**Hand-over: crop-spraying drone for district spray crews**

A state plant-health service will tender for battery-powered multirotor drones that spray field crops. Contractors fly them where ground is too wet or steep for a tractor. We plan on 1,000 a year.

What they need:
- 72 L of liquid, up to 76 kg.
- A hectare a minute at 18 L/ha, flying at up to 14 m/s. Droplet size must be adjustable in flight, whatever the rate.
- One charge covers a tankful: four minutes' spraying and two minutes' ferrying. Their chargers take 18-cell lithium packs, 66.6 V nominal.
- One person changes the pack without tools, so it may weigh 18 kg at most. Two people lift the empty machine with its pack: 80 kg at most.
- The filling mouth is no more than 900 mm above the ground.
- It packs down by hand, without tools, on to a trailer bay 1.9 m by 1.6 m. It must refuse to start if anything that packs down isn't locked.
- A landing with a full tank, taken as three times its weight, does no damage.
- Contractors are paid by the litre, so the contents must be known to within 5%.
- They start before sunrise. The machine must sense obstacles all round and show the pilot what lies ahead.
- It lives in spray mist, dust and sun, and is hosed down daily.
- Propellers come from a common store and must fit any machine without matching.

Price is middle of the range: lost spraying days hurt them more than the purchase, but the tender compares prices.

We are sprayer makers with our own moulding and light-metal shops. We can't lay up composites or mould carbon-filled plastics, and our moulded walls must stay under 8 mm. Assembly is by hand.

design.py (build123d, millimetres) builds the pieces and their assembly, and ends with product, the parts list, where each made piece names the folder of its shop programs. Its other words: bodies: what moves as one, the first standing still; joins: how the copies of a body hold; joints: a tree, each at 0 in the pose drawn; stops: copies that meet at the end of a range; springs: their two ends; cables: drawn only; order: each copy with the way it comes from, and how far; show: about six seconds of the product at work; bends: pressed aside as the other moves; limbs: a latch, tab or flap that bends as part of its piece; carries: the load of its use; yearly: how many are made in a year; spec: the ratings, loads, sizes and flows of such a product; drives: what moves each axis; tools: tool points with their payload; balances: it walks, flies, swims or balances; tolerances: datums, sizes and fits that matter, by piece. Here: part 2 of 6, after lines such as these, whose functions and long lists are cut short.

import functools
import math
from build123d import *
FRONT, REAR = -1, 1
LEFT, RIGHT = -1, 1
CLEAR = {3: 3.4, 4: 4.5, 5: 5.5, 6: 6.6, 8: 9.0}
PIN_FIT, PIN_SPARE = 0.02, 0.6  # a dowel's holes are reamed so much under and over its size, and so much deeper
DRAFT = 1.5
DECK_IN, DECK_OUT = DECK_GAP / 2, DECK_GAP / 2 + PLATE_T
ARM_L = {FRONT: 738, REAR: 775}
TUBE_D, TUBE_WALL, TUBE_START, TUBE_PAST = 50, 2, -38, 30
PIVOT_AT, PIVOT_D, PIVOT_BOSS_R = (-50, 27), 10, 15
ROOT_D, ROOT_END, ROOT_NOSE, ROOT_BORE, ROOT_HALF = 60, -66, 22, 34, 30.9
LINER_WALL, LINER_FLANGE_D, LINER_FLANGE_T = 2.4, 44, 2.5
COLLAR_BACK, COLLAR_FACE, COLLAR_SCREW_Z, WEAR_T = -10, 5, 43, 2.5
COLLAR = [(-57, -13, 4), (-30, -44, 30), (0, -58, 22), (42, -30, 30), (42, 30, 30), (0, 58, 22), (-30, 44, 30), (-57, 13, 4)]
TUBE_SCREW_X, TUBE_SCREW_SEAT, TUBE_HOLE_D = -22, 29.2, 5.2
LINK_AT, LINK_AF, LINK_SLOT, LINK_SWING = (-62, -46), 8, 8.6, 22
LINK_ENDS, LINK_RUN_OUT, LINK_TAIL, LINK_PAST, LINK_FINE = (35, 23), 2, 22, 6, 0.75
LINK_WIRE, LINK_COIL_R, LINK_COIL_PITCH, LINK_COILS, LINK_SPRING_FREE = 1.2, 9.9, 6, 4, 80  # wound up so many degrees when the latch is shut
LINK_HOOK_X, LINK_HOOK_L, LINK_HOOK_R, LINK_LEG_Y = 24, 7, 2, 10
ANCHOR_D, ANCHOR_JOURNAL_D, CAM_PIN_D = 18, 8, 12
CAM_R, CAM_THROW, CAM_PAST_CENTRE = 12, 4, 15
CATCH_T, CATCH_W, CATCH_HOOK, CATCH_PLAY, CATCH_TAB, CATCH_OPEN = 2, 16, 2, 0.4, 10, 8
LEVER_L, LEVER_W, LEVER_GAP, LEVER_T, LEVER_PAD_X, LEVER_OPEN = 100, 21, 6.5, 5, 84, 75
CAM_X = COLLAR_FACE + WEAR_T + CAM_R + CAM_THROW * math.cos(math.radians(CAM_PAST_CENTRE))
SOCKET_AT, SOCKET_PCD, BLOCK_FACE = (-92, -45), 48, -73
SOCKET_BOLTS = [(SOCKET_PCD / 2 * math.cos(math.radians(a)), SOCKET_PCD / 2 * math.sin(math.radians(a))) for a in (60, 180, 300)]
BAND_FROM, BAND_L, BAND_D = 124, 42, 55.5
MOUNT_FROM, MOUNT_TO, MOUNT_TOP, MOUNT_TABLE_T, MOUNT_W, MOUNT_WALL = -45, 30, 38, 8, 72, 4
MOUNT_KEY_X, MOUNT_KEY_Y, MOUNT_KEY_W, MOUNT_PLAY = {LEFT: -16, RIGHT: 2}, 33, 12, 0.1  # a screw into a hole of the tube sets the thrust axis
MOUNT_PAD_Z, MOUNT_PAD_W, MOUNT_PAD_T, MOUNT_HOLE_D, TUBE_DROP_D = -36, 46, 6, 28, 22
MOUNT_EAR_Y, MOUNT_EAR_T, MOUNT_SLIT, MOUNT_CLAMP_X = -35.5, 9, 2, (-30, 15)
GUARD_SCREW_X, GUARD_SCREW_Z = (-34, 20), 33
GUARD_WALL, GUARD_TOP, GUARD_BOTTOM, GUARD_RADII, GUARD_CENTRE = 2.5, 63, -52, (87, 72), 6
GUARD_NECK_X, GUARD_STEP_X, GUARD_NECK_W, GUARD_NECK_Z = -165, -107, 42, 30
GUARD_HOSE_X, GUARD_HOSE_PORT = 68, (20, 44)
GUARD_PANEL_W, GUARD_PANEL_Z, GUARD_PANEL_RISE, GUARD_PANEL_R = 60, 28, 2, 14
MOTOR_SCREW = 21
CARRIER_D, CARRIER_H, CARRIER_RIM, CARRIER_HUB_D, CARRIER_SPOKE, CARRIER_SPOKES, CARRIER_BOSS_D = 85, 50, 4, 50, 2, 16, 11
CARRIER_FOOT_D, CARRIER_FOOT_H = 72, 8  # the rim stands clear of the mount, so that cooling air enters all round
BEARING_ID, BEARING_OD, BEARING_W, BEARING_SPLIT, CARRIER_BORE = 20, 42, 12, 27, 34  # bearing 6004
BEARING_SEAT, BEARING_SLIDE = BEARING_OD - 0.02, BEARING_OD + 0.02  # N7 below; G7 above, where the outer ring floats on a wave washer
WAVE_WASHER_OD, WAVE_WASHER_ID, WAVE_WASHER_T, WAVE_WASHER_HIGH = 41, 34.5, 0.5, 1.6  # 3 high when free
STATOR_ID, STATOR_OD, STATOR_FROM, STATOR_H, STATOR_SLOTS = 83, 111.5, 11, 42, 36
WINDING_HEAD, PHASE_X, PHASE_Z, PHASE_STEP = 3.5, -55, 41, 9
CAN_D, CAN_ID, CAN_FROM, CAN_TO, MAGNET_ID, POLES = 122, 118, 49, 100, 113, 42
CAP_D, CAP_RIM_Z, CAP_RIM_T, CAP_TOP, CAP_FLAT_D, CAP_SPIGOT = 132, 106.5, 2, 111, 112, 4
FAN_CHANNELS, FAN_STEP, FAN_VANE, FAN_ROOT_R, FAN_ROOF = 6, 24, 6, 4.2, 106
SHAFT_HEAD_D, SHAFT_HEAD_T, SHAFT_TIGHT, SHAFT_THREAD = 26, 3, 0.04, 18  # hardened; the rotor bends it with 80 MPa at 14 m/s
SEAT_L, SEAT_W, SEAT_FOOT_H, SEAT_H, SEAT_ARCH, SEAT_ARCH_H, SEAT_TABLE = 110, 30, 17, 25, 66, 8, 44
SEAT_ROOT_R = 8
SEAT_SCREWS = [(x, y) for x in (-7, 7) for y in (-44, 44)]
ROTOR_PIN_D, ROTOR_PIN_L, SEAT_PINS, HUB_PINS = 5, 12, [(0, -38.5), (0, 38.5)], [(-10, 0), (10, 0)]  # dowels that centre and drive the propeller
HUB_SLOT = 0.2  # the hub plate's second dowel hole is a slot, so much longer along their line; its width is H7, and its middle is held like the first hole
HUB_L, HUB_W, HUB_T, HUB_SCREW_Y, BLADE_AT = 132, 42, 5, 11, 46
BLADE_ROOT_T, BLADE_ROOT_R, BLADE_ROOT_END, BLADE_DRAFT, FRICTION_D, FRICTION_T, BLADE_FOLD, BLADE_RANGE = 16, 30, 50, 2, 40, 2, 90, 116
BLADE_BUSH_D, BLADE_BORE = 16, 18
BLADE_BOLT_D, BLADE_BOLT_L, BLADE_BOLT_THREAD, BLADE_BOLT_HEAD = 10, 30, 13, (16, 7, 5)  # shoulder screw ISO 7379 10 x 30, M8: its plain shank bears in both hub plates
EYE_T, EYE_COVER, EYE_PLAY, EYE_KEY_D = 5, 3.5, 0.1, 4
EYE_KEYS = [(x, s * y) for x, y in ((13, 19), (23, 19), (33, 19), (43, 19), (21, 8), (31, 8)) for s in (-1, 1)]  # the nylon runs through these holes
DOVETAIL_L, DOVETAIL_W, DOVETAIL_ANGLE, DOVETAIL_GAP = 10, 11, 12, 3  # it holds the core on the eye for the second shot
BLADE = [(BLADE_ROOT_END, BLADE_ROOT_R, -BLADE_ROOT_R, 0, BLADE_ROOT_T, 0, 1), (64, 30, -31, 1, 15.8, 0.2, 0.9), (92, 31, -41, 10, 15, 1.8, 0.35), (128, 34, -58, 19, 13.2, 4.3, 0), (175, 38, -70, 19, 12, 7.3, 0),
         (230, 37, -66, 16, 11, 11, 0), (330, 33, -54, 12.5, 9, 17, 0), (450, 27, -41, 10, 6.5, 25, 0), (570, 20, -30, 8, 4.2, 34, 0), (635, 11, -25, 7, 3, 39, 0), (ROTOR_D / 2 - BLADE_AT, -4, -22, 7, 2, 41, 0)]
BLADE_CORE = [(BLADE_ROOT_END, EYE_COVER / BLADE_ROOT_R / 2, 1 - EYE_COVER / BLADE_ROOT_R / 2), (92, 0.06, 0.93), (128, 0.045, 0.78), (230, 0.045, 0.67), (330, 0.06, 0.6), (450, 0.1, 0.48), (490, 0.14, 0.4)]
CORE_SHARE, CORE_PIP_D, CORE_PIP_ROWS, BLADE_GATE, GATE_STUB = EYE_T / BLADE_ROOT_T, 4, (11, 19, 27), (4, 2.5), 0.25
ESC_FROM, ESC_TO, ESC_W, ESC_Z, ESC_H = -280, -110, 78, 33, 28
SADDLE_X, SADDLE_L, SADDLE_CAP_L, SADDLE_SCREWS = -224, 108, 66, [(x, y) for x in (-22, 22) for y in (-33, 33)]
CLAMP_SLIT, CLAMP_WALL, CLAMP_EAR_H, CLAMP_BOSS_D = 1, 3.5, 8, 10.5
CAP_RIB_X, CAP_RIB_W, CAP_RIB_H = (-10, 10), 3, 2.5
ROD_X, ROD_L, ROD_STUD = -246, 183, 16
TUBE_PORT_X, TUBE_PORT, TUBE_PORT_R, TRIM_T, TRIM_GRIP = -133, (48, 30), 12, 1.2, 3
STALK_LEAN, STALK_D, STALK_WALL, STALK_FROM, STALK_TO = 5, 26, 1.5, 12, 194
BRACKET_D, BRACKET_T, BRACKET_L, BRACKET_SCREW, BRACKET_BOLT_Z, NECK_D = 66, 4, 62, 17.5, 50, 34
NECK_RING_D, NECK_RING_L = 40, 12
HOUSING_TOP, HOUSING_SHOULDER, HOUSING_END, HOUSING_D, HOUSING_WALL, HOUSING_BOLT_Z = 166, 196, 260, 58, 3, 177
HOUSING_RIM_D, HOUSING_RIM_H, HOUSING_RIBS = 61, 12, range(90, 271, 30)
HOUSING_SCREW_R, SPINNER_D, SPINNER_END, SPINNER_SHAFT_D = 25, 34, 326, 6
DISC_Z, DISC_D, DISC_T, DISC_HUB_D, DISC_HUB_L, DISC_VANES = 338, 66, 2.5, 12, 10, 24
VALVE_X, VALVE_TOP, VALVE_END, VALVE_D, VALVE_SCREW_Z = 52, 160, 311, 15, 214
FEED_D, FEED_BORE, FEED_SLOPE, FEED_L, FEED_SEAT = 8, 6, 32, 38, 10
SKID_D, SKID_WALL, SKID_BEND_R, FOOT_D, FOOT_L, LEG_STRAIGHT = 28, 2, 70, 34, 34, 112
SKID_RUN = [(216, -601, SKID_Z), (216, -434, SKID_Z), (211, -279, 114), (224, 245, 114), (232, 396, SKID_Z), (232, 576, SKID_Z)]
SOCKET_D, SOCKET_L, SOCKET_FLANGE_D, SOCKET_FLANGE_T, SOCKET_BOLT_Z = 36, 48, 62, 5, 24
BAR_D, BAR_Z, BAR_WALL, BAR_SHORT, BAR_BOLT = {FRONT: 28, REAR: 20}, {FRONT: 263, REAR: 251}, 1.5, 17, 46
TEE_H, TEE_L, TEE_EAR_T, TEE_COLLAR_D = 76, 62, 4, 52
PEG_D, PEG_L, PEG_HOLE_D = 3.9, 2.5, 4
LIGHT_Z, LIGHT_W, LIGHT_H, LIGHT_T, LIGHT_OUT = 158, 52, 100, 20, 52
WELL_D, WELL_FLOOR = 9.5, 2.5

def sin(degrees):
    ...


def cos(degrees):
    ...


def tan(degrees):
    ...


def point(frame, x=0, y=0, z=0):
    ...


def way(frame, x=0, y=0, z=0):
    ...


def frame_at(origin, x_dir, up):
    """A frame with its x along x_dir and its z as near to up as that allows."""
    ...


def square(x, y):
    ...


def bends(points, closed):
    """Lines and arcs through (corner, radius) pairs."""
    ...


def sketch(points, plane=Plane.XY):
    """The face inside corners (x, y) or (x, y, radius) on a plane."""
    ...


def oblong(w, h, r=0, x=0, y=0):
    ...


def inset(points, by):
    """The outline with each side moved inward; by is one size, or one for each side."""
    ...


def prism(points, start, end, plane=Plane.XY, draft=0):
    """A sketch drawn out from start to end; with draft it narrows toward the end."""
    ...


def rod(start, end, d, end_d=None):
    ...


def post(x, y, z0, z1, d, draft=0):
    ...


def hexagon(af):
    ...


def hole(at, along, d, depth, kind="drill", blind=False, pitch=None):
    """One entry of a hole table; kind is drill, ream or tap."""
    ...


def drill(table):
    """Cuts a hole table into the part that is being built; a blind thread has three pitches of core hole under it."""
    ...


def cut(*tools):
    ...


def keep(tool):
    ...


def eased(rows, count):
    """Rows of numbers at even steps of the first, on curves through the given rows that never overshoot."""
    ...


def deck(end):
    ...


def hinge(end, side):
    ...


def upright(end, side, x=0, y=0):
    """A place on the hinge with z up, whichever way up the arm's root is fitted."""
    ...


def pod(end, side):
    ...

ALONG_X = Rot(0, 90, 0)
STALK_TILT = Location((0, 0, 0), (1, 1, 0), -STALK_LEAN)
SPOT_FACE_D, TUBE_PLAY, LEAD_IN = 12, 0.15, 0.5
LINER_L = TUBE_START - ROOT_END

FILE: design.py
def make_cable_liner():
    """It lines the root's cable way, and both its mouths are rounded; z = 0 lies on the shoulder of the tube's socket."""
    out, lean = ROOT_BORE / 2 - 0.03, LINER_L * tan(0.55)
    bore = out - LINER_WALL
    with BuildPart() as part:
        spin([(out, 0), (LINER_FLANGE_D / 2, 0), (LINER_FLANGE_D / 2, LINER_FLANGE_T, 1), (bore - lean, LINER_FLANGE_T, LINER_FLANGE_T - 0.2), (bore - lean, 0), (bore, -LINER_L, LINER_WALL - 0.5), (out - lean, -LINER_L)])
    return part.part


def wear_plate_section():
    with BuildSketch() as section:
        add(sketch(inset(COLLAR, 1)))
        Circle(ROOT_D / 2 + 0.75, mode=Mode.SUBTRACT)
        add(sketch(oblong(40, LINK_SLOT, 4, x=LINK_AT[1] - 14)), mode=Mode.SUBTRACT)
        with GridLocations(1, 2 * COLLAR_SCREW_Z, 1, 2):
            Circle(CLEAR[5] / 2, mode=Mode.SUBTRACT)
    return section.sketch


def make_wear_plate():
    with BuildPart() as part:
        extrude(wear_plate_section(), WEAR_T)
    return part.part


def spin(profile, mode=Mode.ADD):
    """Revolves (radius, z) corners about z, in the part that is being built."""
    revolve(sketch(profile, Plane.XZ), Axis.Z, mode=mode)


RUN_PLAY = 0.04
SLEEVE_L, SLEEVE_HEAD_D, SLEEVE_HEAD_T = 2 * DECK_OUT + 0.1, 17, 3.5
SLEEVE_R, PIN_THREAD = (PIVOT_D - RUN_PLAY) / 2, 13


def make_pivot_sleeve():
    with BuildPart() as part:
        spin([(0, -SLEEVE_L), (SLEEVE_R - LEAD_IN, -SLEEVE_L), (SLEEVE_R, LEAD_IN - SLEEVE_L), (SLEEVE_R, 0), (SLEEVE_HEAD_D / 2, 0),
              (SLEEVE_HEAD_D / 2, SLEEVE_HEAD_T - LEAD_IN), (SLEEVE_HEAD_D / 2 - LEAD_IN, SLEEVE_HEAD_T), (0, SLEEVE_HEAD_T)])
        drill([hole((0, 0, -SLEEVE_L), (0, 0, 1), 6, PIN_THREAD, "tap", True)])
    return part.part


ANCHOR_HALF, ANCHOR_END, ANCHOR_R = DECK_IN - 0.2, DECK_OUT - 0.5, (ANCHOR_JOURNAL_D - RUN_PLAY) / 2


def cross_thread(d, pitch=None):
    return [hole((d / 2, 0, 0), (-1, 0, 0), 6, d, "tap", pitch=pitch)]


def make_anchor_pin():
    half = [(ANCHOR_D / 2, ANCHOR_HALF), (ANCHOR_R, ANCHOR_HALF), (ANCHOR_R, ANCHOR_END - LEAD_IN), (ANCHOR_R - LEAD_IN, ANCHOR_END), (0, ANCHOR_END)]
    with BuildPart() as part:
        spin(half + [(r, -z) for r, z in reversed(half)])
        drill(cross_thread(ANCHOR_D))
    return part.part


CAM_PIN_R = (CAM_PIN_D - RUN_PLAY) / 2


def make_cam_pin():
    half = [(CAM_PIN_R, LEVER_W / 2 - LEAD_IN), (CAM_PIN_R - LEAD_IN, LEVER_W / 2), (0, LEVER_W / 2)]
    with BuildPart() as part:
        spin(half + [(r, -z) for r, z in reversed(half)])
        drill(cross_thread(CAM_PIN_D, LINK_FINE))
    return part.part


LINK_L = LINK_TAIL + round(CAM_X - LINK_AT[0]) + LINK_PAST


def make_link_stud():
    """M6 x 1 in the anchor pin and M6 x 0.75 in the cam pin: a turn of the hexagon sets the latch by 0.25, until the shut wear plate lies flat."""
    with BuildPart() as part:
        spin([(0, 0), (3 - LEAD_IN, 0), (3, LEAD_IN), (3, LINK_L - LEAD_IN), (3 - LEAD_IN, LINK_L), (0, LINK_L)])
        extrude(sketch(hexagon(LINK_AF), Plane.XY.offset(LINK_ENDS[0])), LINK_L - sum(LINK_ENDS))
    return part.part


def tangent_angle(point, hand):
    """Where a straight leg from the point meets the link spring's coil."""
    return math.degrees(math.atan2(point[1], point[0]) + hand * math.acos(LINK_COIL_R / math.hypot(*point)))


LINK_HOOK, LINK_LEG = (LINK_HOOK_X, LINK_AF / 2 / cos(30) + LINK_WIRE / 2), (BLOCK_FACE - LINK_AT[0] + LINK_WIRE / 2, LINK_LEG_Y)
COIL_FROM, COIL_Z = tangent_angle(LINK_HOOK, -1), LINK_AF / 2 + LINK_WIRE
COIL_ANGLE = 360 * (LINK_COILS + 1) + COIL_FROM - tangent_angle(LINK_LEG, 1)
COIL_TOP = COIL_Z + LINK_COIL_PITCH * COIL_ANGLE / 360
COIL_ENDS = [Vector(LINK_COIL_R * cos(a), LINK_COIL_R * sin(a), z) for a, z in ((COIL_FROM, COIL_Z), (COIL_FROM - COIL_ANGLE, COIL_TOP))]
HOOK_TIP, LEG_TIP = Vector(*LINK_HOOK, COIL_Z - LINK_HOOK_L), Vector(*LINK_LEG, COIL_TOP)


def make_link_spring():
    """Wound round the anchor pin; its leg lies on the corner block, and its hook swings the open link clear of the arm."""
    hook = bends([(HOOK_TIP, 0), (Vector(*LINK_HOOK, COIL_Z), LINK_HOOK_R), (COIL_ENDS[0], 0)], False)
    coil = Pos(0, 0, COIL_Z) * Rot(0, 0, COIL_FROM) * Edge.make_helix(LINK_COIL_PITCH, COIL_TOP - COIL_Z, LINK_COIL_R, lefthand=True)
    with BuildPart() as part:
        with BuildSketch(Plane(HOOK_TIP)):
            Circle(LINK_WIRE / 2)
        sweep(path=Wire([*hook.edges(), coil, Edge.make_line(COIL_ENDS[1], LEG_TIP)]))
    return part.part


CAM_CENTRE = (-CAM_THROW * cos(CAM_PAST_CENTRE), -CAM_THROW * sin(CAM_PAST_CENTRE))
LEVER_HOLES = [hole((0, 0, LEVER_W / 2), (0, 0, -1), CAM_PIN_D, LEVER_W, "ream")]


def lever_casting():
    """Two eccentric cheeks, a flat handle, and a rib whose pad stops on the arm's tube."""
    cx, cy = CAM_CENTRE
    parting = Plane((0, cy, 0), (1, 0, 0), (0, 1, 0))
    reach = -LINK_AT[1] - TUBE_D / 2
    with BuildPart() as part:
        with BuildSketch(Plane.XY.offset(-LEVER_W / 2)):
            with Locations((cx, cy)):
                Circle(CAM_R)
            add(sketch([(cx + 2, cy - CAM_R + 0.3), (48, cy - LEVER_T / 2), (48, cy + LEVER_T / 2), (cx + 2, cy + CAM_R - 0.3)]))
        extrude(amount=LEVER_W)
        keep(prism(oblong(140, LEVER_W), 0, 14, parting, DRAFT) + prism(oblong(140, LEVER_W), 0, -14, parting, DRAFT))
        cut(*[prism(oblong(140, LEVER_GAP), 0, depth, parting, -DRAFT) for depth in (-14, 14)])
        handle = [(14, -LEVER_W / 2), (55, -LEVER_W / 2), (LEVER_L, -LEVER_W / 2 - 3, 6), (LEVER_L, LEVER_W / 2 + 3, 6), (55, LEVER_W / 2), (14, LEVER_W / 2)]
        add(prism(handle, -LEVER_T / 2, LEVER_T / 2, parting))
        rib = prism([(50, cy), (LEVER_PAD_X + 8, cy), (LEVER_PAD_X + 3, reach), (LEVER_PAD_X - 5, reach)], -3, 3)
        add(rib & prism(oblong(300, 4.6), 0, 25, parting, DRAFT))
    return part.part


def make_latch_lever():
    with BuildPart() as part:
        add(lever_casting())
        drill(LEVER_HOLES)
    return part.part


def make_sleeve(d, bore, length):
    with BuildPart() as part:
        with BuildSketch():
            Circle(d / 2)
            Circle(bore / 2, mode=Mode.SUBTRACT)
        extrude(amount=length)
    return part.part


CATCH_Y = LINK_AT[1] + CAM_CENTRE[1] - LEVER_T / 2 - CATCH_PLAY


def band_bore():
    return post(0, 0, BAND_L, 0, TUBE_D + 0.1, -0.55)


def make_arm_band():
    """Its finger snaps over the tip of the shut lever, and must be pushed aside before the lever can be lifted."""
    tip, end = CAM_X + LEVER_L - CATCH_HOOK - BAND_FROM, CATCH_Y - CATCH_TAB
    finger = [(-TUBE_D / 2, 0), (CATCH_Y, 0), (CATCH_Y, tip), (CATCH_Y - 0.6, tip), (CATCH_Y - 6, 0), (end, 0), (end, CATCH_T), (-BAND_D / 2 - 1, CATCH_T, 1), (-TUBE_D / 2, CATCH_T + 2.5)]
    with BuildPart() as part:
        add(post(0, 0, 0, BAND_L, BAND_D, 0.55))
        extrude(sketch(finger, Plane.YZ), CATCH_W / 2, both=True)
        cut(band_bore())
    return part.part


def tube_port(wider):
    return prism(inset(oblong(*TUBE_PORT, TUBE_PORT_R, x=TUBE_PORT_X), -wider), 10, TUBE_D)


def mount_key(end, side):
    return pod(end, side) * Pos(MOUNT_KEY_X[side], MOUNT_KEY_Y, 0) * Rot(-90, 0, 0)


def make_port_trim():
    """A rubber channel on the cut edge of the tube's cable port."""
    def skin(more):
        return ALONG_X * Pos(0, 0, TUBE_PORT_X - TUBE_PORT[0]) * make_sleeve(TUBE_D + 2 * more, TUBE_D - 2 * (TUBE_WALL + more), 2 * TUBE_PORT[0])
    with BuildPart() as part:
        add(tube_port(TRIM_GRIP))
        keep(skin(TRIM_T))
        cut(tube_port(-TRIM_T), skin(0) - tube_port(0))
    return part.part


def make_arm_tube(end):
    """Carbon tube, bought cut and drilled; x = 0 lies under the motor."""
    start = TUBE_START - ARM_L[end]
    with BuildPart() as part:
        add(rod((start, 0, 0), (TUBE_PAST, 0, 0), TUBE_D))
        chamfer(part.edges().filter_by(GeomType.CIRCLE), LEAD_IN)
        cut(rod((start, 0, 0), (TUBE_PAST, 0, 0), TUBE_D - 2 * TUBE_WALL), tube_port(0))
        for side in (LEFT, RIGHT):
            cut(upright(end, side, ARM_L[end]).inverse() * mount_key(end, side) * post(0, 0, 0, -MOUNT_KEY_Y / 2, TUBE_HOLE_D))
        cut(post(TUBE_SCREW_X - ARM_L[end], 0, -TUBE_D, TUBE_D, TUBE_HOLE_D))
        if end == REAR:
            cut(post(ROD_X, 0, -TUBE_D, -10, 14), post(0, 0, -TUBE_D, -10, TUBE_DROP_D))
    return part.part


# Motor pod

def mount_section():
    """Clamp ring with an ear, the motor's table on three webs, and the pad for an atomizer."""
    ring, table, half = TUBE_D / 2 + MOUNT_WALL, MOUNT_TOP - MOUNT_TABLE_T, MOUNT_W / 2
    with BuildSketch() as section:
        Circle(ring)
        add(sketch(oblong(MOUNT_W, MOUNT_TABLE_T, 1, y=MOUNT_TOP - MOUNT_TABLE_T / 2)))
        for s in (-1, 1):
            add(sketch([(s * x, z) for x, z in [(21, 15), (half, GUARD_SCREW_Z - 6), (half, table + 2), (half - 9, table + 2), (half - 9, GUARD_SCREW_Z - 6), (17, 19)]]))
        add(sketch(oblong(17, 2 * MOUNT_EAR_T + MOUNT_SLIT, 1.5, x=MOUNT_EAR_Y + 2)))
        add(sketch(oblong(MOUNT_PAD_W, MOUNT_PAD_T, 1, y=MOUNT_PAD_Z + MOUNT_PAD_T / 2)))
        add([sketch(oblong(MOUNT_HOLE_D + 3, 9, y=MOUNT_PAD_Z + MOUNT_PAD_T + 2)), sketch(oblong(MOUNT_HOLE_D - 6, 8, y=table - 2))])
        add(sketch(oblong(MOUNT_KEY_W, MOUNT_KEY_W, 1, x=MOUNT_KEY_Y - MOUNT_KEY_W / 2)))
        Circle((TUBE_D + MOUNT_PLAY) / 2, mode=Mode.SUBTRACT)
    return section.sketch


MOUNT_HOLES = ([hole((x, y, MOUNT_TOP), (0, 0, -1), 5, MOUNT_TABLE_T + 2, "tap") for x, y in square(MOTOR_SCREW, MOTOR_SCREW)]
               + [hole((0, 0, MOUNT_TOP), (0, 0, -1), MOUNT_HOLE_D, MOUNT_TOP - MOUNT_PAD_Z)]
               + [hole((x, s * MOUNT_W / 2, GUARD_SCREW_Z), (0, -s, 0), 4, 9, "tap", True) for x in GUARD_SCREW_X for s in (-1, 1)]
               + [hole((x, y, MOUNT_PAD_Z), (0, 0, 1), 3, MOUNT_PAD_T + 1, "tap") for x, y in square(BRACKET_SCREW, BRACKET_SCREW)]
               + [hole((x, MOUNT_KEY_Y, 0), (0, -1, 0), 5, MOUNT_KEY_Y - TUBE_D / 2 + 1, "tap") for x in MOUNT_KEY_X.values()]
               + [hole((x, MOUNT_EAR_Y, -MOUNT_EAR_T - MOUNT_SLIT / 2), (0, 0, 1), CLEAR[5], MOUNT_EAR_T) for x in MOUNT_CLAMP_X]
               + [hole((x, MOUNT_EAR_Y, MOUNT_SLIT / 2), (0, 0, 1), 5, MOUNT_EAR_T, "tap") for x in MOUNT_CLAMP_X])


def make_motor_mount():
    with BuildPart() as part:
        extrude(Plane.YZ.offset(MOUNT_FROM) * mount_section(), MOUNT_TO - MOUNT_FROM)
        cut(prism(oblong(30, MOUNT_SLIT, x=MOUNT_EAR_Y), MOUNT_FROM, MOUNT_TO, Plane.YZ))
        drill(MOUNT_HOLES)
    return part.part


def carrier_section():
    rim = CARRIER_D / 2 - CARRIER_RIM
    with BuildSketch() as section:
        Circle(CARRIER_D / 2)
        Circle(rim, mode=Mode.SUBTRACT)
        Circle(CARRIER_HUB_D / 2)
        with PolarLocations(rim / 2 + 1, CARRIER_SPOKES):
            Rectangle(rim, CARRIER_SPOKE)
        with Locations(square(MOTOR_SCREW, MOTOR_SCREW)):
            Circle(CARRIER_BOSS_D / 2)
            Circle(CLEAR[5] / 2, mode=Mode.SUBTRACT)
        Circle(CARRIER_BORE / 2, mode=Mode.SUBTRACT)
    return section.sketch


STATOR_SEAT_D = STATOR_ID - 0.06
BEARING_POCKETS = [(BEARING_SEAT, BEARING_W), (BEARING_SLIDE, BEARING_W + WAVE_WASHER_HIGH)]


def make_stator_carrier():
    seat = STATOR_SEAT_D / 2
    lower, upper = ([(0, 0), (d / 2 + LEAD_IN, 0), (d / 2, LEAD_IN), (d / 2, depth), (0, depth)] for d, depth in BEARING_POCKETS)
    with BuildPart() as part:
        extrude(carrier_section(), CARRIER_H)
        spin([(seat, STATOR_FROM), (CARRIER_D, STATOR_FROM), (CARRIER_D, CARRIER_H), (seat - LEAD_IN, CARRIER_H), (seat, CARRIER_H - LEAD_IN)], Mode.SUBTRACT)
        spin([(CARRIER_FOOT_D / 2, 0), (CARRIER_D, 0), (CARRIER_D, CARRIER_FOOT_H), (CARRIER_FOOT_D / 2, CARRIER_FOOT_H)], Mode.SUBTRACT)
        spin(lower, Mode.SUBTRACT)
        spin([(r, CARRIER_H - z) for r, z in upper], Mode.SUBTRACT)
    return part.part


def make_stator():
    """Its windings end in a block of three terminals."""
    yoke, shoe = STATOR_ID / 2 + 3, STATOR_OD / 2 - 1.2
    with BuildPart() as part:
        with BuildSketch():
            Circle(yoke)
            with PolarLocations((yoke + STATOR_OD / 2) / 2 - 0.6, STATOR_SLOTS):
                Rectangle(STATOR_OD / 2 - yoke + 1, 4)
            Circle(STATOR_ID / 2, mode=Mode.SUBTRACT)
        extrude(amount=STATOR_H)
        with PolarLocations((yoke + shoe) / 2 + 0.25, STATOR_SLOTS):
            with Locations((0, 0, STATOR_H / 2)):
                Box(shoe - yoke - 0.5, 7, STATOR_H + 2 * WINDING_HEAD)
        add(prism(oblong(8, 3 * PHASE_STEP + 2, 1, x=PHASE_X + 4), PHASE_Z - MOUNT_TOP - STATOR_FROM - 5, -1))
    return part.part


def make_magnet_can():
    with BuildPart() as part:
        add(make_sleeve(CAN_D, CAN_ID, CAN_TO - CAN_FROM))
        with PolarLocations((MAGNET_ID + CAN_ID) / 4 + 0.2, POLES):
            with Locations((0, 0, STATOR_H / 2 + 0.5)):
                Box((CAN_ID - MAGNET_ID) / 2 + 0.4, 6.5, STATOR_H)
    return part.part


CAP_HUB_Z, CAP_NOSE_D, CAP_NOSE_H, CAP_HUB_D = MOUNT_TOP + CARRIER_H, 26, 2, 44
CAP_FLOOR, CAP_SPIGOT_R = CAN_TO - CAP_SPIGOT, CAN_ID / 2 - 0.03
CAP_UNDER = [(CAP_NOSE_D / 2, CAP_HUB_Z), (CAP_NOSE_D / 2, CAP_HUB_Z + CAP_NOSE_H), (CAP_HUB_D / 2, CAP_HUB_Z + CAP_NOSE_H), (CAP_HUB_D / 2, CAP_FLOOR), (CAP_SPIGOT_R - LEAD_IN, CAP_FLOOR),
             (CAP_SPIGOT_R, CAP_FLOOR + LEAD_IN), (CAP_SPIGOT_R, CAN_TO), (CAN_D / 2, CAN_TO), (CAN_D / 2, CAP_RIM_Z), (CAP_D / 2, CAP_RIM_Z)]
FAN_ANGLES = [turn + FAN_STEP * (k - (FAN_CHANNELS - 1) / 2) for turn in (0, 180) for k in range(FAN_CHANNELS)]
FAN_APEX = FAN_VANE / 2 / sin(FAN_STEP / 2)
CAP_HOLES = ([hole((x, y, CAP_TOP), (0, 0, -1), 5, CAP_TOP - CAP_FLOOR, "tap") for x, y in SEAT_SCREWS]
             + [hole((x, y, CAP_TOP), (0, 0, -1), ROTOR_PIN_D - PIN_FIT, CAP_TOP - CAP_FLOOR, "ream") for x, y in SEAT_PINS])

def make_bell_cap():
    """The two wide lands between the groups of channels take the rotor seat's screws and dowels."""
    channel = [(FAN_APEX, 0, FAN_ROOT_R), *[(CAP_D / 2, s * (CAP_D / 2 - FAN_APEX) * tan(FAN_STEP / 2)) for s in (-1, 1)]]
    with BuildPart() as part:
        spin([(BEARING_ID / 2, CAP_HUB_Z), *CAP_UNDER, (CAP_D / 2, CAP_RIM_Z + CAP_RIM_T), (CAP_FLAT_D / 2, CAP_TOP), (BEARING_ID / 2, CAP_TOP)])
        cut(*[prism(channel, CAP_HUB_Z, FAN_ROOF).rotate(Axis.Z, angle) for angle in FAN_ANGLES])
        drill(CAP_HOLES)
    return part.part


SHAFT_END, SHAFT_R, SHAFT_SEAT_R = MOUNT_TOP + 0.3, BEARING_ID / 2 + 0.003, (BEARING_ID + SHAFT_TIGHT) / 2
SHAFT = [(SHAFT_R - LEAD_IN, SHAFT_END), (SHAFT_R, SHAFT_END + LEAD_IN), (SHAFT_R, CAP_HUB_Z), (SHAFT_SEAT_R, CAP_HUB_Z + 1), (SHAFT_SEAT_R, CAP_TOP),
         (SHAFT_HEAD_D / 2, CAP_TOP)]
SHAFT_TOP = CAP_TOP + SHAFT_HEAD_T


def make_motor_shaft():
    with BuildPart() as part:
        spin([(0, SHAFT_END), *SHAFT, (SHAFT_HEAD_D / 2, SHAFT_TOP - LEAD_IN), (SHAFT_HEAD_D / 2 - LEAD_IN, SHAFT_TOP), (0, SHAFT_TOP)])
        drill([hole((0, 0, SHAFT_END), (0, 0, 1), 8, SHAFT_THREAD, "tap", True)])
    return part.part


SEAT_PLAN = oblong(SEAT_W, SEAT_L, 8)
SEAT_HOLES = ([hole((x, y, SEAT_FOOT_H), (0, 0, -1), CLEAR[5], SEAT_FOOT_H) for x, y in SEAT_SCREWS]
              + [hole((0, y, SEAT_H), (0, 0, -1), 6, SEAT_H - SEAT_ARCH_H, "tap") for y in (-HUB_SCREW_Y, HUB_SCREW_Y)]
              + [hole((x, y, SEAT_FOOT_H), (0, 0, -1), ROTOR_PIN_D + PIN_FIT, SEAT_FOOT_H, "ream") for x, y in SEAT_PINS]
              + [hole((x, y, SEAT_H), (0, 0, -1), ROTOR_PIN_D - PIN_FIT, SEAT_H - SEAT_ARCH_H, "ream") for x, y in HUB_PINS])


def make_rotor_seat():
    """The blades twist its two bridges to and fro at every turn, so arch and steps end in full radii."""
    with BuildPart() as part:
        extrude(sketch(SEAT_PLAN), SEAT_H)
        with BuildSketch(Plane.YZ):
            with Locations((0, SEAT_ARCH_H - SEAT_ROOT_R)):
                SlotOverall(SEAT_ARCH, 2 * SEAT_ROOT_R)
            with Locations([(side * (SEAT_TABLE + SEAT_L) / 2, SEAT_FOOT_H + SEAT_ROOT_R) for side in (LEFT, RIGHT)]):
                SlotOverall(SEAT_L, 2 * SEAT_ROOT_R)
        extrude(amount=SEAT_W, both=True, mode=Mode.SUBTRACT)
        drill(SEAT_HOLES)
    return part.part


def hub_plate_section():
    with BuildSketch() as section:
        SlotOverall(HUB_L, HUB_W)
        with GridLocations(1, 2 * HUB_SCREW_Y, 1, 2):
            Circle(CLEAR[6] / 2, mode=Mode.SUBTRACT)
    return section.sketch


HUB_HOLES = [hole((x, 0, HUB_T), (0, 0, -1), BLADE_BOLT_D, HUB_T, "ream") for x in (-BLADE_AT, BLADE_AT)] + [hole((x, y, HUB_T), (0, 0, -1), ROTOR_PIN_D + PIN_FIT, HUB_T, "ream") for x, y in HUB_PINS[:1]]


def make_hub_plate():
    with BuildPart() as part:
        extrude(hub_plate_section(), HUB_T)
        drill(HUB_HOLES)
        with BuildSketch():
            with Locations(HUB_PINS[1]):
                SlotOverall(ROTOR_PIN_D + PIN_FIT + HUB_SLOT, ROTOR_PIN_D + PIN_FIT)
        extrude(amount=HUB_T, mode=Mode.SUBTRACT)
    return part.part


def make_friction_washer():
    return make_sleeve(FRICTION_D, BLADE_BUSH_D + 0.4, FRICTION_T)


def blade_line(row, hand, along, up):
    """A point of a section: along is 0 at the leading edge and 1 at the trailing edge, up is -1 on the face and 1 on the back."""
    x, lead, trail, pitch, thick, rise, square_share = row
    edge = 0.5 + (thick / 2 - 0.5) * square_share
    lean = abs(up) * edge * tan(BLADE_DRAFT)
    y = lead - lean + (trail - lead + 2 * lean) * along
    swell = along ** 0.5 * (1 - along) ** 1.5 / 0.325
    camber = 4 * along * (1 - along) * (lead - trail) * 0.045 * min(pitch / 7, 1)
    return Vector(x, hand * y, rise + y * tan(pitch) + camber + up * (edge + (thick / 2 - edge) * swell))


def stations(table):
    """Rows about 20 mm apart, and closer at the root."""
    rows = eased(table, 4 * round((table[-1][0] - table[0][0]) / 19.5) + 1)
    return [*rows[:4], *rows[4:12:2], *rows[12::4]]


BLADE_ROWS, BLADE_SPOTS = stations(BLADE), (0, 0.04, 0.12, 0.25, 0.42, 0.6, 0.8, 1)
CORE_ROWS = [[*row, start, end] for row, (x, start, end) in zip(BLADE_ROWS, stations(BLADE_CORE))]


def core_line(row, hand, along, up):
    """As blade_line, for the core."""
    *section, start, end = row
    mean, back = (blade_line(section, hand, start + (end - start) * along, k) for k in (0, 1))
    return mean + Vector(0, 0, up * CORE_SHARE * (back.Z - mean.Z))


def pivot_hole(up):
    """The mould's stepped pin: it centres the eye, and holds it half way between the faces."""
    return post(0, 0, 0, up * EYE_T / 2, BLADE_BUSH_D + EYE_PLAY) + post(0, 0, up * EYE_T / 2, up * BLADE_ROOT_T, BLADE_BORE, -0.6)


def blade_root(up):
    """Half of the pad round the pivot; the aerofoil grows out of its end without a step."""
    r = BLADE_ROOT_R
    pad = prism([(-r, -r, r - 1), (BLADE_ROOT_END + r, -r), (BLADE_ROOT_END + r, r), (-r, r, r - 1)], 0, up * BLADE_ROOT_T / 2, draft=BLADE_DRAFT)
    return pad.split(Plane.YZ.offset(BLADE_ROOT_END), Keep.BOTTOM)


def dovetail(length, r=0):
    return [(BLADE_ROOT_END - x, s * (DOVETAIL_W / 2 + x * tan(DOVETAIL_ANGLE)), r if x else 0) for x, s in ((0, -1), (0, 1), (length, 1), (length, -1))]


def eye_blank():
    r = BLADE_ROOT_R - EYE_COVER
    with BuildSketch() as section:
        add(sketch([(-r, -r, r - 1), (BLADE_ROOT_END, -r), (BLADE_ROOT_END, r), (-r, r, r - 1)]))
        add(sketch(dovetail(DOVETAIL_L + DOVETAIL_GAP, 1.5)), mode=Mode.SUBTRACT)
        with Locations(EYE_KEYS):
            Circle(EYE_KEY_D / 2, mode=Mode.SUBTRACT)
    return section.sketch


EYE_HOLES = [hole((0, 0, EYE_T / 2), (0, 0, -1), BLADE_BUSH_D + EYE_PLAY, EYE_T, "ream")]


def make_blade_eye():
    with BuildPart() as part:
        extrude(eye_blank(), EYE_T / 2, both=True)
        drill(EYE_HOLES)
    return part.part


def core_root(up):
    return prism(dovetail(DOVETAIL_L), 0, up * EYE_T / 2)


@functools.cache
def aerofoil(line, hand):
    sections = []
    for row in BLADE_ROWS if line is blade_line else CORE_ROWS:
        back, face = ([line(row, hand, t, up) for t in BLADE_SPOTS] for up in (1, -1))
        nose, tail = (line(row, hand, t, 0) for t in (0, 1))
        sections.append(Wire([Edge.make_spline(back, parameters=list(BLADE_SPOTS)), Edge.make_line(back[-1], tail), Edge.make_line(tail, face[-1]),
                              Edge.make_spline(face, parameters=list(BLADE_SPOTS)), Edge.make_line(face[0], nose), Edge.make_line(nose, back[0])]))
    return Solid.make_loft(sections)


def core_pips(hand, up):
    """They centre the core in the second mould, and end flush in the blade's faces."""
    feet = [blade_line(BLADE_ROWS[k], hand, 0.27, 0) for k in CORE_PIP_ROWS]
    return [post(p.X, p.Y, p.Z, p.Z + up * BLADE_ROOT_T / 2, CORE_PIP_D, 1) for p in feet]


def core_body(hand):
    return aerofoil(core_line, hand).fuse(core_root(1), core_root(-1))


def core_stub():
    """What is left of the core's gate lies buried in the second shot."""
    back, (w, h) = core_root(1).bounding_box().min.X, BLADE_GATE
    return prism(oblong(w + 0.1, h + 0.1, y=h / 2), back - GATE_STUB, back + 1, Plane.YZ)


def make_blade_core(hand):
    with BuildPart() as part:
        add([core_body(hand), *[pip & aerofoil(blade_line, hand) for up in (-1, 1) for pip in core_pips(hand, up)]])
    return part.part


def make_blade(hand):
    """hand 1 turns anticlockwise seen from above."""
    with BuildPart() as part:
        add([aerofoil(blade_line, hand), blade_root(1), blade_root(-1)])
        cut(core_body(hand) + extrude(eye_blank(), EYE_T / 2, both=True, mode=Mode.PRIVATE))
        cut(core_stub())
        cut(*[tool for up in (-1, 1) for tool in (pivot_hole(up), *core_pips(hand, up))])
    return part.part


GUARD_PLANE = Plane((0, 0, 0), (1, 0, 0), (0, -1, 0))


@functools.cache
def guard_body(less):
    """One side of the pod, y < 0, less a wall: an oval barrel with scalloped flanks and a raised panel on its outer end, and a neck over the tube."""
    a, b = GUARD_RADII
    barrel = Solid.extrude(Face(Wire([Edge.make_ellipse(a - less, b - less, Plane((GUARD_CENTRE, 0, -70), (1, 0, 0), (0, 0, 1)).rotated((0, 0, 0)))])), (0, 0, 150))
    side = [(-100, GUARD_TOP), (-100, -12), (-54, GUARD_BOTTOM, 8), (56, GUARD_BOTTOM, 12), (100, -14), (100, GUARD_TOP - 14), (86, GUARD_TOP, 6)]
    flank = [(20, GUARD_BOTTOM - 8), (-30, GUARD_BOTTOM - 8), (-b - 6, 10), (-b - 6, GUARD_TOP - 11), (-b + 12, GUARD_TOP + 7), (20, GUARD_TOP + 7)]
    neck = [(GUARD_NECK_X, -GUARD_NECK_Z - 1, 4), (-40, -GUARD_NECK_Z - 3), (-40, GUARD_TOP - 1), (GUARD_STEP_X, GUARD_TOP - 1, 4), (GUARD_STEP_X, GUARD_NECK_Z + 1), (GUARD_NECK_X, GUARD_NECK_Z + 1, 4)]
    throat = [(20, -40), (-14, -40), (-GUARD_NECK_W, -16, 14), (-GUARD_NECK_W, GUARD_TOP - 10, 6), (-GUARD_NECK_W + 16, GUARD_TOP + 6), (20, GUARD_TOP + 6)]
    start = -1 if less else 0
    main = barrel & prism(inset(side, less), start, b + 5, GUARD_PLANE, DRAFT) & prism(inset(flank, less), -120, 120, Plane.YZ)
    proud = Solid.extrude(Face(Wire([Edge.make_ellipse(a + GUARD_PANEL_RISE - less, b + GUARD_PANEL_RISE - less, Plane((GUARD_CENTRE, 0, -70)))])), (0, 0, 150))
    outline = [(20, -70), (-GUARD_PANEL_W / 2, -70), (-GUARD_PANEL_W / 2, GUARD_PANEL_Z - 1, GUARD_PANEL_R), (20, GUARD_PANEL_Z + 1)]
    main += proud & prism(inset(side, less), start, b + 5, GUARD_PLANE, DRAFT) & prism(inset(outline, less), GUARD_RADII[0] - 10, 120, Plane.YZ)
    return main + (prism(inset(neck, less), start, GUARD_NECK_W + 5, GUARD_PLANE, DRAFT) & prism(inset(throat, less), -200, 0, Plane.YZ))


@functools.cache
def guard_layout():
    """Outside, room, bosses, wells and the notches that open toward the other half."""
    seat = -MOUNT_W / 2
    bosses = [rod((x, seat, GUARD_SCREW_Z), (x, -80, GUARD_SCREW_Z), WELL_D + 4, WELL_D + 6) for x in GUARD_SCREW_X]
    wells = [rod((x, seat - WELL_FLOOR, GUARD_SCREW_Z), (x, -80, GUARD_SCREW_Z), WELL_D - 1, WELL_D + 1) + rod((x, seat + 1, GUARD_SCREW_Z), (x, seat - 4, GUARD_SCREW_Z), CLEAR[4]) for x in GUARD_SCREW_X]
    notches = [post(0, 0, GUARD_TOP - 7, GUARD_TOP + 5, CAN_D + 3), post(0, 0, GUARD_BOTTOM - 5, GUARD_BOTTOM + 8, BRACKET_D + 3), prism(oblong(*GUARD_HOSE_PORT, 4, x=GUARD_HOSE_X), GUARD_BOTTOM - 5, -20),
               rod((GUARD_NECK_X - 5, 0, 0), (GUARD_NECK_X + 8, 0, 0), TUBE_D + 1), prism(oblong(60, 40, 3, x=GUARD_STEP_X - 20, y=38), -1, 27, GUARD_PLANE, DRAFT)]
    return guard_body(0), guard_body(GUARD_WALL), bosses, wells, notches


def shell(layout, proud=()):
    outside, room, bosses, windows, notches = layout
    with BuildPart() as part:
        add(outside)
        cut(room.cut(*bosses))
        add(list(proud)) if proud else None
        cut(*windows, *notches)
    return part.part


def make_pod_guard(side):
    with BuildPart() as part:
        add(shell(guard_layout()))
        if side == RIGHT:
            mirror(about=Plane.XZ, mode=Mode.REPLACE)
    return part.part


CORED_M4 = 4.3


def clamp_half(bore, length, screws, height):
    """Half a tube clamp along x, with a boss for each screw; it stands half a slit over the tube's axis."""
    reach, foot = max(y for x, y in screws) + CLAMP_BOSS_D / 2 + 1, CLAMP_SLIT / 2
    with BuildPart() as part:
        add(rod((-length, 0, 0), (length, 0, 0), bore + 2 * CLAMP_WALL))
        extrude(sketch(oblong(2 * length, 2 * reach + 2)), foot + CLAMP_WALL)
        keep(prism(oblong(length, 2 * reach, 4), foot, bore, draft=1))
        add([post(x, y, foot, height, CLAMP_BOSS_D + 1, 1) for x, y in screws])
        cut(rod((-length, 0, 0), (length, 0, 0), bore), *[post(x, y, 0, height, CORED_M4, -0.6) for x, y in screws])
    return part.part


def make_controller_saddle():
    edge = max(y for x, y in SADDLE_SCREWS)
    with BuildPart() as part:
        add(clamp_half(TUBE_D, SADDLE_L, SADDLE_SCREWS, ESC_Z))
        add([prism(oblong(SADDLE_L - 3, 3.4, 1, y=y), CLAMP_WALL, ESC_Z, draft=0.7) for y in (-edge - 2, edge + 2)])
        cut(*[post(x, y, 0, ESC_Z, CORED_M4, -0.6) for x, y in SADDLE_SCREWS])
    return part.part


ROD_BOSS_Z = TUBE_D / 2 + ROD_STUD + 1
ANTENNA_CAP_HOLES = [hole((ROD_X - SADDLE_X, 0, ROD_BOSS_Z), (0, 0, -1), 8, ROD_STUD + 3, "tap")]


def saddle_cap_moulding(antenna):
    """Two ribs run round it; on the rear arms it has a boss for the rod antenna."""
    r = TUBE_D / 2 + CLAMP_WALL
    with BuildPart() as part:
        add(clamp_half(TUBE_D, SADDLE_CAP_L, SADDLE_SCREWS, CLAMP_EAR_H))
        hoop = ALONG_X * Pos(0, 0, -SADDLE_CAP_L / 2) * make_sleeve(2 * (r + CAP_RIB_H), 2 * r - 1, SADDLE_CAP_L)
        add([hoop & prism(oblong(CAP_RIB_W, 3 * r, x=x), CLAMP_WALL, 2 * r, draft=0.6) for x in CAP_RIB_X])
        if antenna:
            add(post(ROD_X - SADDLE_X, 0, TUBE_D / 2 + 1, ROD_BOSS_Z, 15, 2))
            cut(post(ROD_X - SADDLE_X, 0, TUBE_D / 2 - 2, ROD_BOSS_Z, 5.6, -1))
    return part.part


def make_saddle_cap():
    return saddle_cap_moulding(False)


def make_antenna_cap():
    with BuildPart() as part:
        add(saddle_cap_moulding(True))
        drill(ANTENNA_CAP_HOLES)
    return part.part


def make_speed_controller():
    length, middle = ESC_TO - ESC_FROM, (ESC_FROM + ESC_TO) / 2
    with BuildPart() as part:
        extrude(sketch(oblong(ESC_W, ESC_H, 4, y=ESC_Z + ESC_H / 2), Plane.YZ.offset(ESC_FROM)), length)
        chamfer(part.faces().sort_by(Axis.X)[0].edges(), 3)
        with Locations((middle + 36, 0, ESC_Z + ESC_H)):
            with GridLocations(6, 1, 14, 1):
                Box(3, ESC_W, 16, mode=Mode.SUBTRACT)
        with Locations(*[(middle + 6, side * ESC_W / 2, ESC_Z + ESC_H / 2 - 2) for side in (LEFT, RIGHT)]):
            with GridLocations(6, 1, 24, 1):
                Box(3, 2, ESC_H - 12, mode=Mode.SUBTRACT)
        cut(prism(oblong(1.5, ESC_W + 2, x=ESC_FROM + 16), ESC_Z + ESC_H - 1, ESC_Z + ESC_H + 1))
        add(post(ESC_FROM + 42, 0, ESC_Z + ESC_H - 1, ESC_Z + ESC_H + 6, 18, 15))
        cut(*[post(SADDLE_X + x, y, ESC_Z, ESC_Z + 10, 4) for x, y in SADDLE_SCREWS])
    return part.part


def make_rod_antenna():
    with BuildPart() as part:
        spin([(0, ROD_STUD), (4, ROD_STUD), (4, 0), (7, 0), (5, -19), (6.5, -21), (6.5, -35), (5, -39), (3.5, -ROD_L, 2), (0, -ROD_L)])
    return part.part


# Atomizer

FLANGE = STALK_TILT.inverse()
BRACKET_HOLES = ([hole(point(FLANGE, x, y, -BRACKET_T), way(FLANGE, z=1), CLEAR[3], BRACKET_T + 0.5) for x, y in square(BRACKET_SCREW, BRACKET_SCREW)]
                 + [hole((x * (NECK_D / 2 + 0.5), y * (NECK_D / 2 + 0.5), -BRACKET_BOLT_Z), (-x, -y, 0), CLEAR[4], NECK_D + 1) for x, y in ((1, 0), (0, 1))])


def bracket_throat():
    return post(0, 0, -STALK_FROM, 8, STALK_D - 2, -1)


def bracket_moulding():
    """A flange at a slant to its socket, with four gussets; turned a quarter it serves the other side."""
    with BuildPart() as part:
        add(post(0, 0, 5, -BRACKET_L, NECK_D + 1, 0.7))
        add(post(0, 0, 5, -12, BRACKET_D, 1) & FLANGE * prism(oblong(100, 100), -BRACKET_T, 0))
        gusset = [(14, 5), (BRACKET_D / 2 - 1.5, 5), (BRACKET_D / 2 - 2.5, -18), (14, -42)]
        add([Rot(0, 0, a) * (prism(gusset, -2, 2, Plane.XZ) & prism(oblong(90, 3.4), 5, -45, draft=0.6)) for a in range(0, 360, 90)])
        keep(FLANGE * prism(oblong(100, 100), -100, 0))
        cut(post(0, 0, -STALK_FROM, -BRACKET_L, STALK_D + 0.1, -0.6), bracket_throat())
    return part.part


def make_atomizer_bracket():
    with BuildPart() as part:
        add(bracket_moulding())
        drill(BRACKET_HOLES)
    return part.part


NECK_RING_HOLES = [hole((0, NECK_RING_D / 2, NECK_RING_L / 2), (0, -1, 0), CLEAR[4], NECK_RING_D)]


def make_neck_ring():
    """It hoops the bracket's socket under the stalk's bolt."""
    with BuildPart() as part:
        add(make_sleeve(NECK_RING_D, NECK_D, NECK_RING_L))
        drill(NECK_RING_HOLES)
    return part.part


STALK_HOLES = [hole((0, STALK_D / 2, -z), (0, -1, 0), CLEAR[4], STALK_D) for z in (BRACKET_BOLT_Z, HOUSING_BOLT_Z)]


def make_atomizer_stalk():
    with BuildPart() as part:
        add(post(0, 0, -STALK_FROM, -STALK_TO, STALK_D))
        cut(post(0, 0, -STALK_FROM, -STALK_TO, STALK_D - 2 * STALK_WALL))
        drill(STALK_HOLES)
    return part.part


HOUSING_SCREWS = [(HOUSING_SCREW_R * cos(a), HOUSING_SCREW_R * sin(a)) for a in (60, 180, 300)]
VALVE_SEAT_R = HOUSING_D / 2 - tan(1) * (HOUSING_END - VALVE_SCREW_Z)
VALVE_SEATS = [Rot(0, 0, a) * Pos(VALVE_SEAT_R, 0, -VALVE_SCREW_Z) * Rot(0, 89, 0) for a in (60, 300)]
HOUSING_HOLES = ([hole((0, NECK_D / 2, -HOUSING_BOLT_Z), (0, -1, 0), CLEAR[4], NECK_D)]
                 + [hole(point(seat), way(seat, z=-1), 2.3, 7.5) for seat in VALVE_SEATS] + [hole((x, y, -HOUSING_END), (0, 0, 1), 2.3, 14) for x, y in HOUSING_SCREWS])


def housing_moulding():
    r, w, lean = HOUSING_D / 2, HOUSING_WALL, tan(1) * (HOUSING_END - HOUSING_SHOULDER)
    within = Solid.revolve(sketch([(0, -HOUSING_END), (r - 1, -HOUSING_END), (r - lean - 1, -HOUSING_SHOULDER - 1), (NECK_D / 2, 10 - HOUSING_SHOULDER), (0, 10 - HOUSING_SHOULDER)], Plane.XZ), 360, Axis.Z)
    with BuildPart() as part:
        spin([(HOUSING_RIM_D / 2, -HOUSING_END), (HOUSING_RIM_D / 2 - tan(1) * HOUSING_RIM_H, HOUSING_RIM_H - HOUSING_END), (r - tan(1) * HOUSING_RIM_H, HOUSING_RIM_H - HOUSING_END),
              (r - lean, -HOUSING_SHOULDER, 4), (NECK_D / 2, 12 - HOUSING_SHOULDER), (NECK_D / 2 - 0.2, -HOUSING_TOP), (STALK_D / 2 + 0.3, -HOUSING_TOP),
              (STALK_D / 2 + 0.05, -STALK_TO), (9, -STALK_TO), (9, -STALK_TO - w), (NECK_D / 2 - 0.5, -STALK_TO - w), (NECK_D / 2 - 0.3, 8.5 - HOUSING_SHOULDER), (r - lean - w, -HOUSING_SHOULDER - 1.5), (r - w, -HOUSING_END)])
        add([Rot(0, 0, a) * rod((r - 0.6, 0, 2 - HOUSING_END), (r - lean - 0.3, 0, -HOUSING_SHOULDER - 4), 3.6, 2.2) for a in HOUSING_RIBS])
        add([post(x, y, -HOUSING_END, 12 - HOUSING_SHOULDER, 5, -0.55) & within for x, y in HOUSING_SCREWS])
    return part.part


def make_atomizer_housing():
    with BuildPart() as part:
        add(housing_moulding())
        drill(HOUSING_HOLES)
    return part.part


SPINNER_FLANGE_T, SHAFT_FLAT = 3, 2.5


def make_atomizer_motor():
    """Sealed motor with its driver on top and a lip seal at the shaft."""
    with BuildPart() as part:
        spin([(0, 46 - HOUSING_END), (17, 46 - HOUSING_END), (17, -HOUSING_END), (HOUSING_D / 2 - 1, -HOUSING_END), (HOUSING_D / 2 - 1, -HOUSING_END - SPINNER_FLANGE_T), (SPINNER_D / 2 + 1, -HOUSING_END - SPINNER_FLANGE_T),
              (SPINNER_D / 2, -HOUSING_END - 10), (SPINNER_D / 2, 4 - SPINNER_END), (SPINNER_D / 2 - 4, -SPINNER_END), (SPINNER_SHAFT_D / 2 + 0.1, -SPINNER_END), (SPINNER_SHAFT_D / 2 + 0.1, 30 - SPINNER_END), (0, 30 - SPINNER_END)])
        cut(*[post(x, y, -HOUSING_END, -HOUSING_END - 4, 3.2) for x, y in HOUSING_SCREWS])
    return part.part


DISC_SHOULDER = DISC_Z - DISC_HUB_L + DISC_T


def flatted(d, flat, z0, z1, draft=0):
    return post(0, 0, z0, z1, d, draft) & prism(oblong(20, 20, x=flat - 10), z0, z1, draft=draft)


def make_atomizer_shaft():
    with BuildPart() as part:
        add(post(0, 0, 29.9 - SPINNER_END, -DISC_SHOULDER, SPINNER_SHAFT_D))
        add(flatted(SPINNER_SHAFT_D - 1, SHAFT_FLAT - 0.5, -DISC_SHOULDER, 0.3 - DISC_Z - DISC_T))
        cut(post(0, 0, -DISC_Z - DISC_T, 10 - DISC_Z - DISC_T, 3))
    return part.part


def make_atomizer_disc():
    """Liquid falls near the hub, runs out between the vanes and leaves from their tips."""
    with BuildPart() as part:
        add(post(0, 0, 0, DISC_T, DISC_D))
        add(post(0, 0, DISC_T, DISC_HUB_L, DISC_HUB_D, 2))
        vane = prism(oblong(9, 1.6, x=DISC_D / 2 - 5), DISC_T, DISC_T + 2.5)
        add([vane.rotate(Axis.Z, 360 * k / DISC_VANES) for k in range(DISC_VANES)])
        cut(flatted(SPINNER_SHAFT_D - 0.95, SHAFT_FLAT - 0.48, 0, DISC_HUB_L, -0.6))
    return part.part


FEED_START = Vector(VALVE_X, 0, -VALVE_END + 4)
FEED_WAY = Vector(-cos(FEED_SLOPE), 0, -sin(FEED_SLOPE))
VALVE_FOOT_T = 3


def make_drip_valve():
    """Diaphragm check valve with a hose inlet and its locking tab on top, a saddle for the housing and a slanted outlet."""
    strap = [(VALVE_SEAT_R + r + z * tan(1), -VALVE_SCREW_Z - z) for r, z in ((0, -7), (VALVE_FOOT_T, -7), (VALVE_FOOT_T, 7), (0, 7))]
    with BuildPart() as part:
        add([post(VALVE_X, 0, -VALVE_TOP, -VALVE_END, VALVE_D), post(VALVE_X, 0, -VALVE_TOP, -VALVE_TOP - 14, VALVE_D + 7), post(VALVE_X, 0, -VALVE_TOP - 44, -VALVE_TOP - 66, VALVE_D + 4)])
        add(rod(FEED_START - FEED_WAY * 22, FEED_START + FEED_WAY * (FEED_SEAT + 6), VALVE_D - 2))
        revolve(Rot(0, 0, -72) * sketch(strap, Plane.XZ), Axis.Z, 144)
        add(prism(oblong(VALVE_X - VALVE_SEAT_R - 2, 10, x=(VALVE_X + VALVE_SEAT_R) / 2 + 1), -VALVE_SCREW_Z - 6, -VALVE_SCREW_Z + 6))
        add(prism(oblong(22, 8, 2, x=VALVE_X - 11), -VALVE_TOP - 10, -VALVE_TOP))
        cut(post(VALVE_X, 0, -VALVE_TOP, FEED_START.Z, 6), rod(FEED_START, FEED_START + FEED_WAY * 8, 6), rod(FEED_START + FEED_WAY * 6, FEED_START + FEED_WAY * 30, FEED_D))
        cut(*[seat * post(0, 0, -1, VALVE_FOOT_T + 1, 3.2) for seat in VALVE_SEATS])
    return part.part


def make_feed_pipe():
    return make_sleeve(FEED_D, FEED_BORE, FEED_L)


# Landing gear

def leg_top(end, side, depth):
    return point(upright(end, side, *SOCKET_AT), z=-depth)


def skid_corners(side):
    run = [Vector(side * x, y, z) for x, y, z in SKID_RUN]
    return [leg_top(FRONT, side, DECK_OUT), leg_top(FRONT, side, LEG_STRAIGHT), *run, leg_top(REAR, side, LEG_STRAIGHT), leg_top(REAR, side, DECK_OUT)]


def on_leg(end, side, z):
    """The place on a leg at height z, and the leg's way up."""
    corners = skid_corners(side)
    top, foot = (corners[1], corners[2]) if end == FRONT else (corners[-2], corners[-3])
    return foot + (top - foot) * ((z - foot.Z) / (top.Z - foot.Z)), (top - foot).normalized()


def socket_place(end, side):
    """Under the lower plate, z down, its bolts on those of the corner block."""
    return frame_at(leg_top(end, side, DECK_OUT), way(hinge(end, side), x=1), way(deck(end), z=-1))


def light_place(side):
    at, up = on_leg(FRONT, side, LIGHT_Z)
    return frame_at(at, up, (0, -1, 0))


def peg_hole(clamp):
    return hole(point(clamp, z=SKID_D / 2 + 0.5), way(clamp, z=-1), PEG_HOLE_D, SKID_D + 1)


def skid_holes(side):
    return [*[hole(point(socket_place(end, side), 0, SKID_D / 2, SOCKET_BOLT_Z), way(socket_place(end, side), y=-1), CLEAR[5], SKID_D) for end in (FRONT, REAR)], peg_hole(light_place(side))]


def make_skid(side):
    corners = skid_corners(side)
    path = bends([(p, SKID_BEND_R if 0 < k < len(corners) - 1 else 0) for k, p in enumerate(corners)], False)
    with BuildPart() as part:
        with BuildSketch(Plane(corners[0], z_dir=corners[1] - corners[0])):
            Circle(SKID_D / 2)
            Circle(SKID_D / 2 - SKID_WALL, mode=Mode.SUBTRACT)
        sweep(path=path)
        drill(skid_holes(side))
    return part.part


def make_foot():
    return make_sleeve(FOOT_D, SKID_D, FOOT_L)


SOCKET_BORE = SKID_D + 0.2
SOCKET_HOLES = [hole((0, SOCKET_D / 2 + 1, SOCKET_BOLT_Z), (0, -1, 0), CLEAR[5], SOCKET_D + 2)]


def socket_casting():
    with BuildPart() as part:
        add([post(0, 0, 0, SOCKET_FLANGE_T, SOCKET_FLANGE_D, 1.2), post(0, 0, SOCKET_FLANGE_T, SOCKET_L, SOCKET_D + 1, 1)])
        cut(post(0, 0, 0, SOCKET_L, SOCKET_BORE - 0.7, 1.2), *[post(x, y, 0, SOCKET_FLANGE_T, CLEAR[6], -3) for x, y in SOCKET_BOLTS])
    return part.part


def make_leg_socket():
    with BuildPart() as part:
        add(socket_casting())
        cut(post(0, 0, 0, SOCKET_L, SOCKET_BORE))
        drill(SOCKET_HOLES)
    return part.part


def tee_place(end, side):
    """x along the crossbar toward the middle, y up the leg as nearly as its lean allows."""
    at, up = on_leg(end, side, BAR_Z[end])
    return Plane(at, (-side, 0, 0), Vector(-side, 0, 0).cross(up)).location


def tee_lean(end):
    return 90 - on_leg(end, RIGHT, BAR_Z[end])[1].get_angle(Vector(-1, 0, 0))


def tee_screws(end):
    ear = BAR_D[end] / 2 + CLAMP_WALL + 6
    return [(-SKID_D / 2 - CLAMP_WALL - 6, 0), (27, ear + 1), (25, -ear - 1)]


def tee_boss(end):
    return BAR_D[end] / 2 + CLAMP_WALL + 0.5


def make_tee_half(end, hand):
    lean, foot, ear = tee_lean(end), CLAMP_SLIT / 2, BAR_D[end] / 2 + CLAMP_WALL
    up, half = Vector(sin(lean), cos(lean)), TEE_H / 2
    def leg_edge(across, along):
        return across * cos(lean) + along * sin(lean), along * cos(lean) - across * sin(lean)
    wide = SKID_D / 2 + CLAMP_WALL + 1.5
    plan = [(*leg_edge(-wide, -half), 2), (*leg_edge(wide, -half), 2), (34, -ear - 12, 6), (44, -ear - 1.5), (TEE_L, -ear - 1.5, 2), (TEE_L, ear + 1.5, 2), (45, ear + 1.5), (36, ear + 12, 6),
            (*leg_edge(wide, half), 2), (*leg_edge(-wide, half), 2), (*leg_edge(-wide, 16),), (-wide - 11, 6, 5), (-wide - 11, -6, 5), (*leg_edge(-wide, -16),)]
    collar = [(TEE_L - 7, ear - 1), (TEE_L - 4.5, TEE_COLLAR_D / 2), (TEE_L - 3, TEE_COLLAR_D / 2), (TEE_L - 2, ear - 1)]
    with BuildPart() as part:
        add([rod(up * -TEE_H, up * TEE_H, SKID_D + 2 * CLAMP_WALL), rod((0, 0, 0), (TEE_L + 5, 0, 0), 2 * ear - 0.2), prism(oblong(150, 150), 0, foot + TEE_EAR_T)])
        keep(prism(plan, foot, 22, draft=1))
        add(post(BAR_BOLT, 0, BAR_D[end] / 2 - 2, tee_boss(end), CLAMP_BOSS_D, 2))
        if end == FRONT:
            add(Solid.revolve(sketch(collar), 360, Axis.X) & prism(oblong(150, 150), foot, TEE_COLLAR_D))
        cut(rod(up * -TEE_H, up * TEE_H, SKID_D), rod((0, 0, 0), (TEE_L + 5, 0, 0), BAR_D[end] - 0.02))
        cut(*[post(x, y, 0, 25, CLEAR[4]) for x, y in [*tee_screws(end), (BAR_BOLT, 0)]])
        if hand == LEFT:
            mirror(about=Plane.XZ, mode=Mode.REPLACE)
    return part.part


def bar_half(end):
    return tee_place(end, RIGHT).position.X
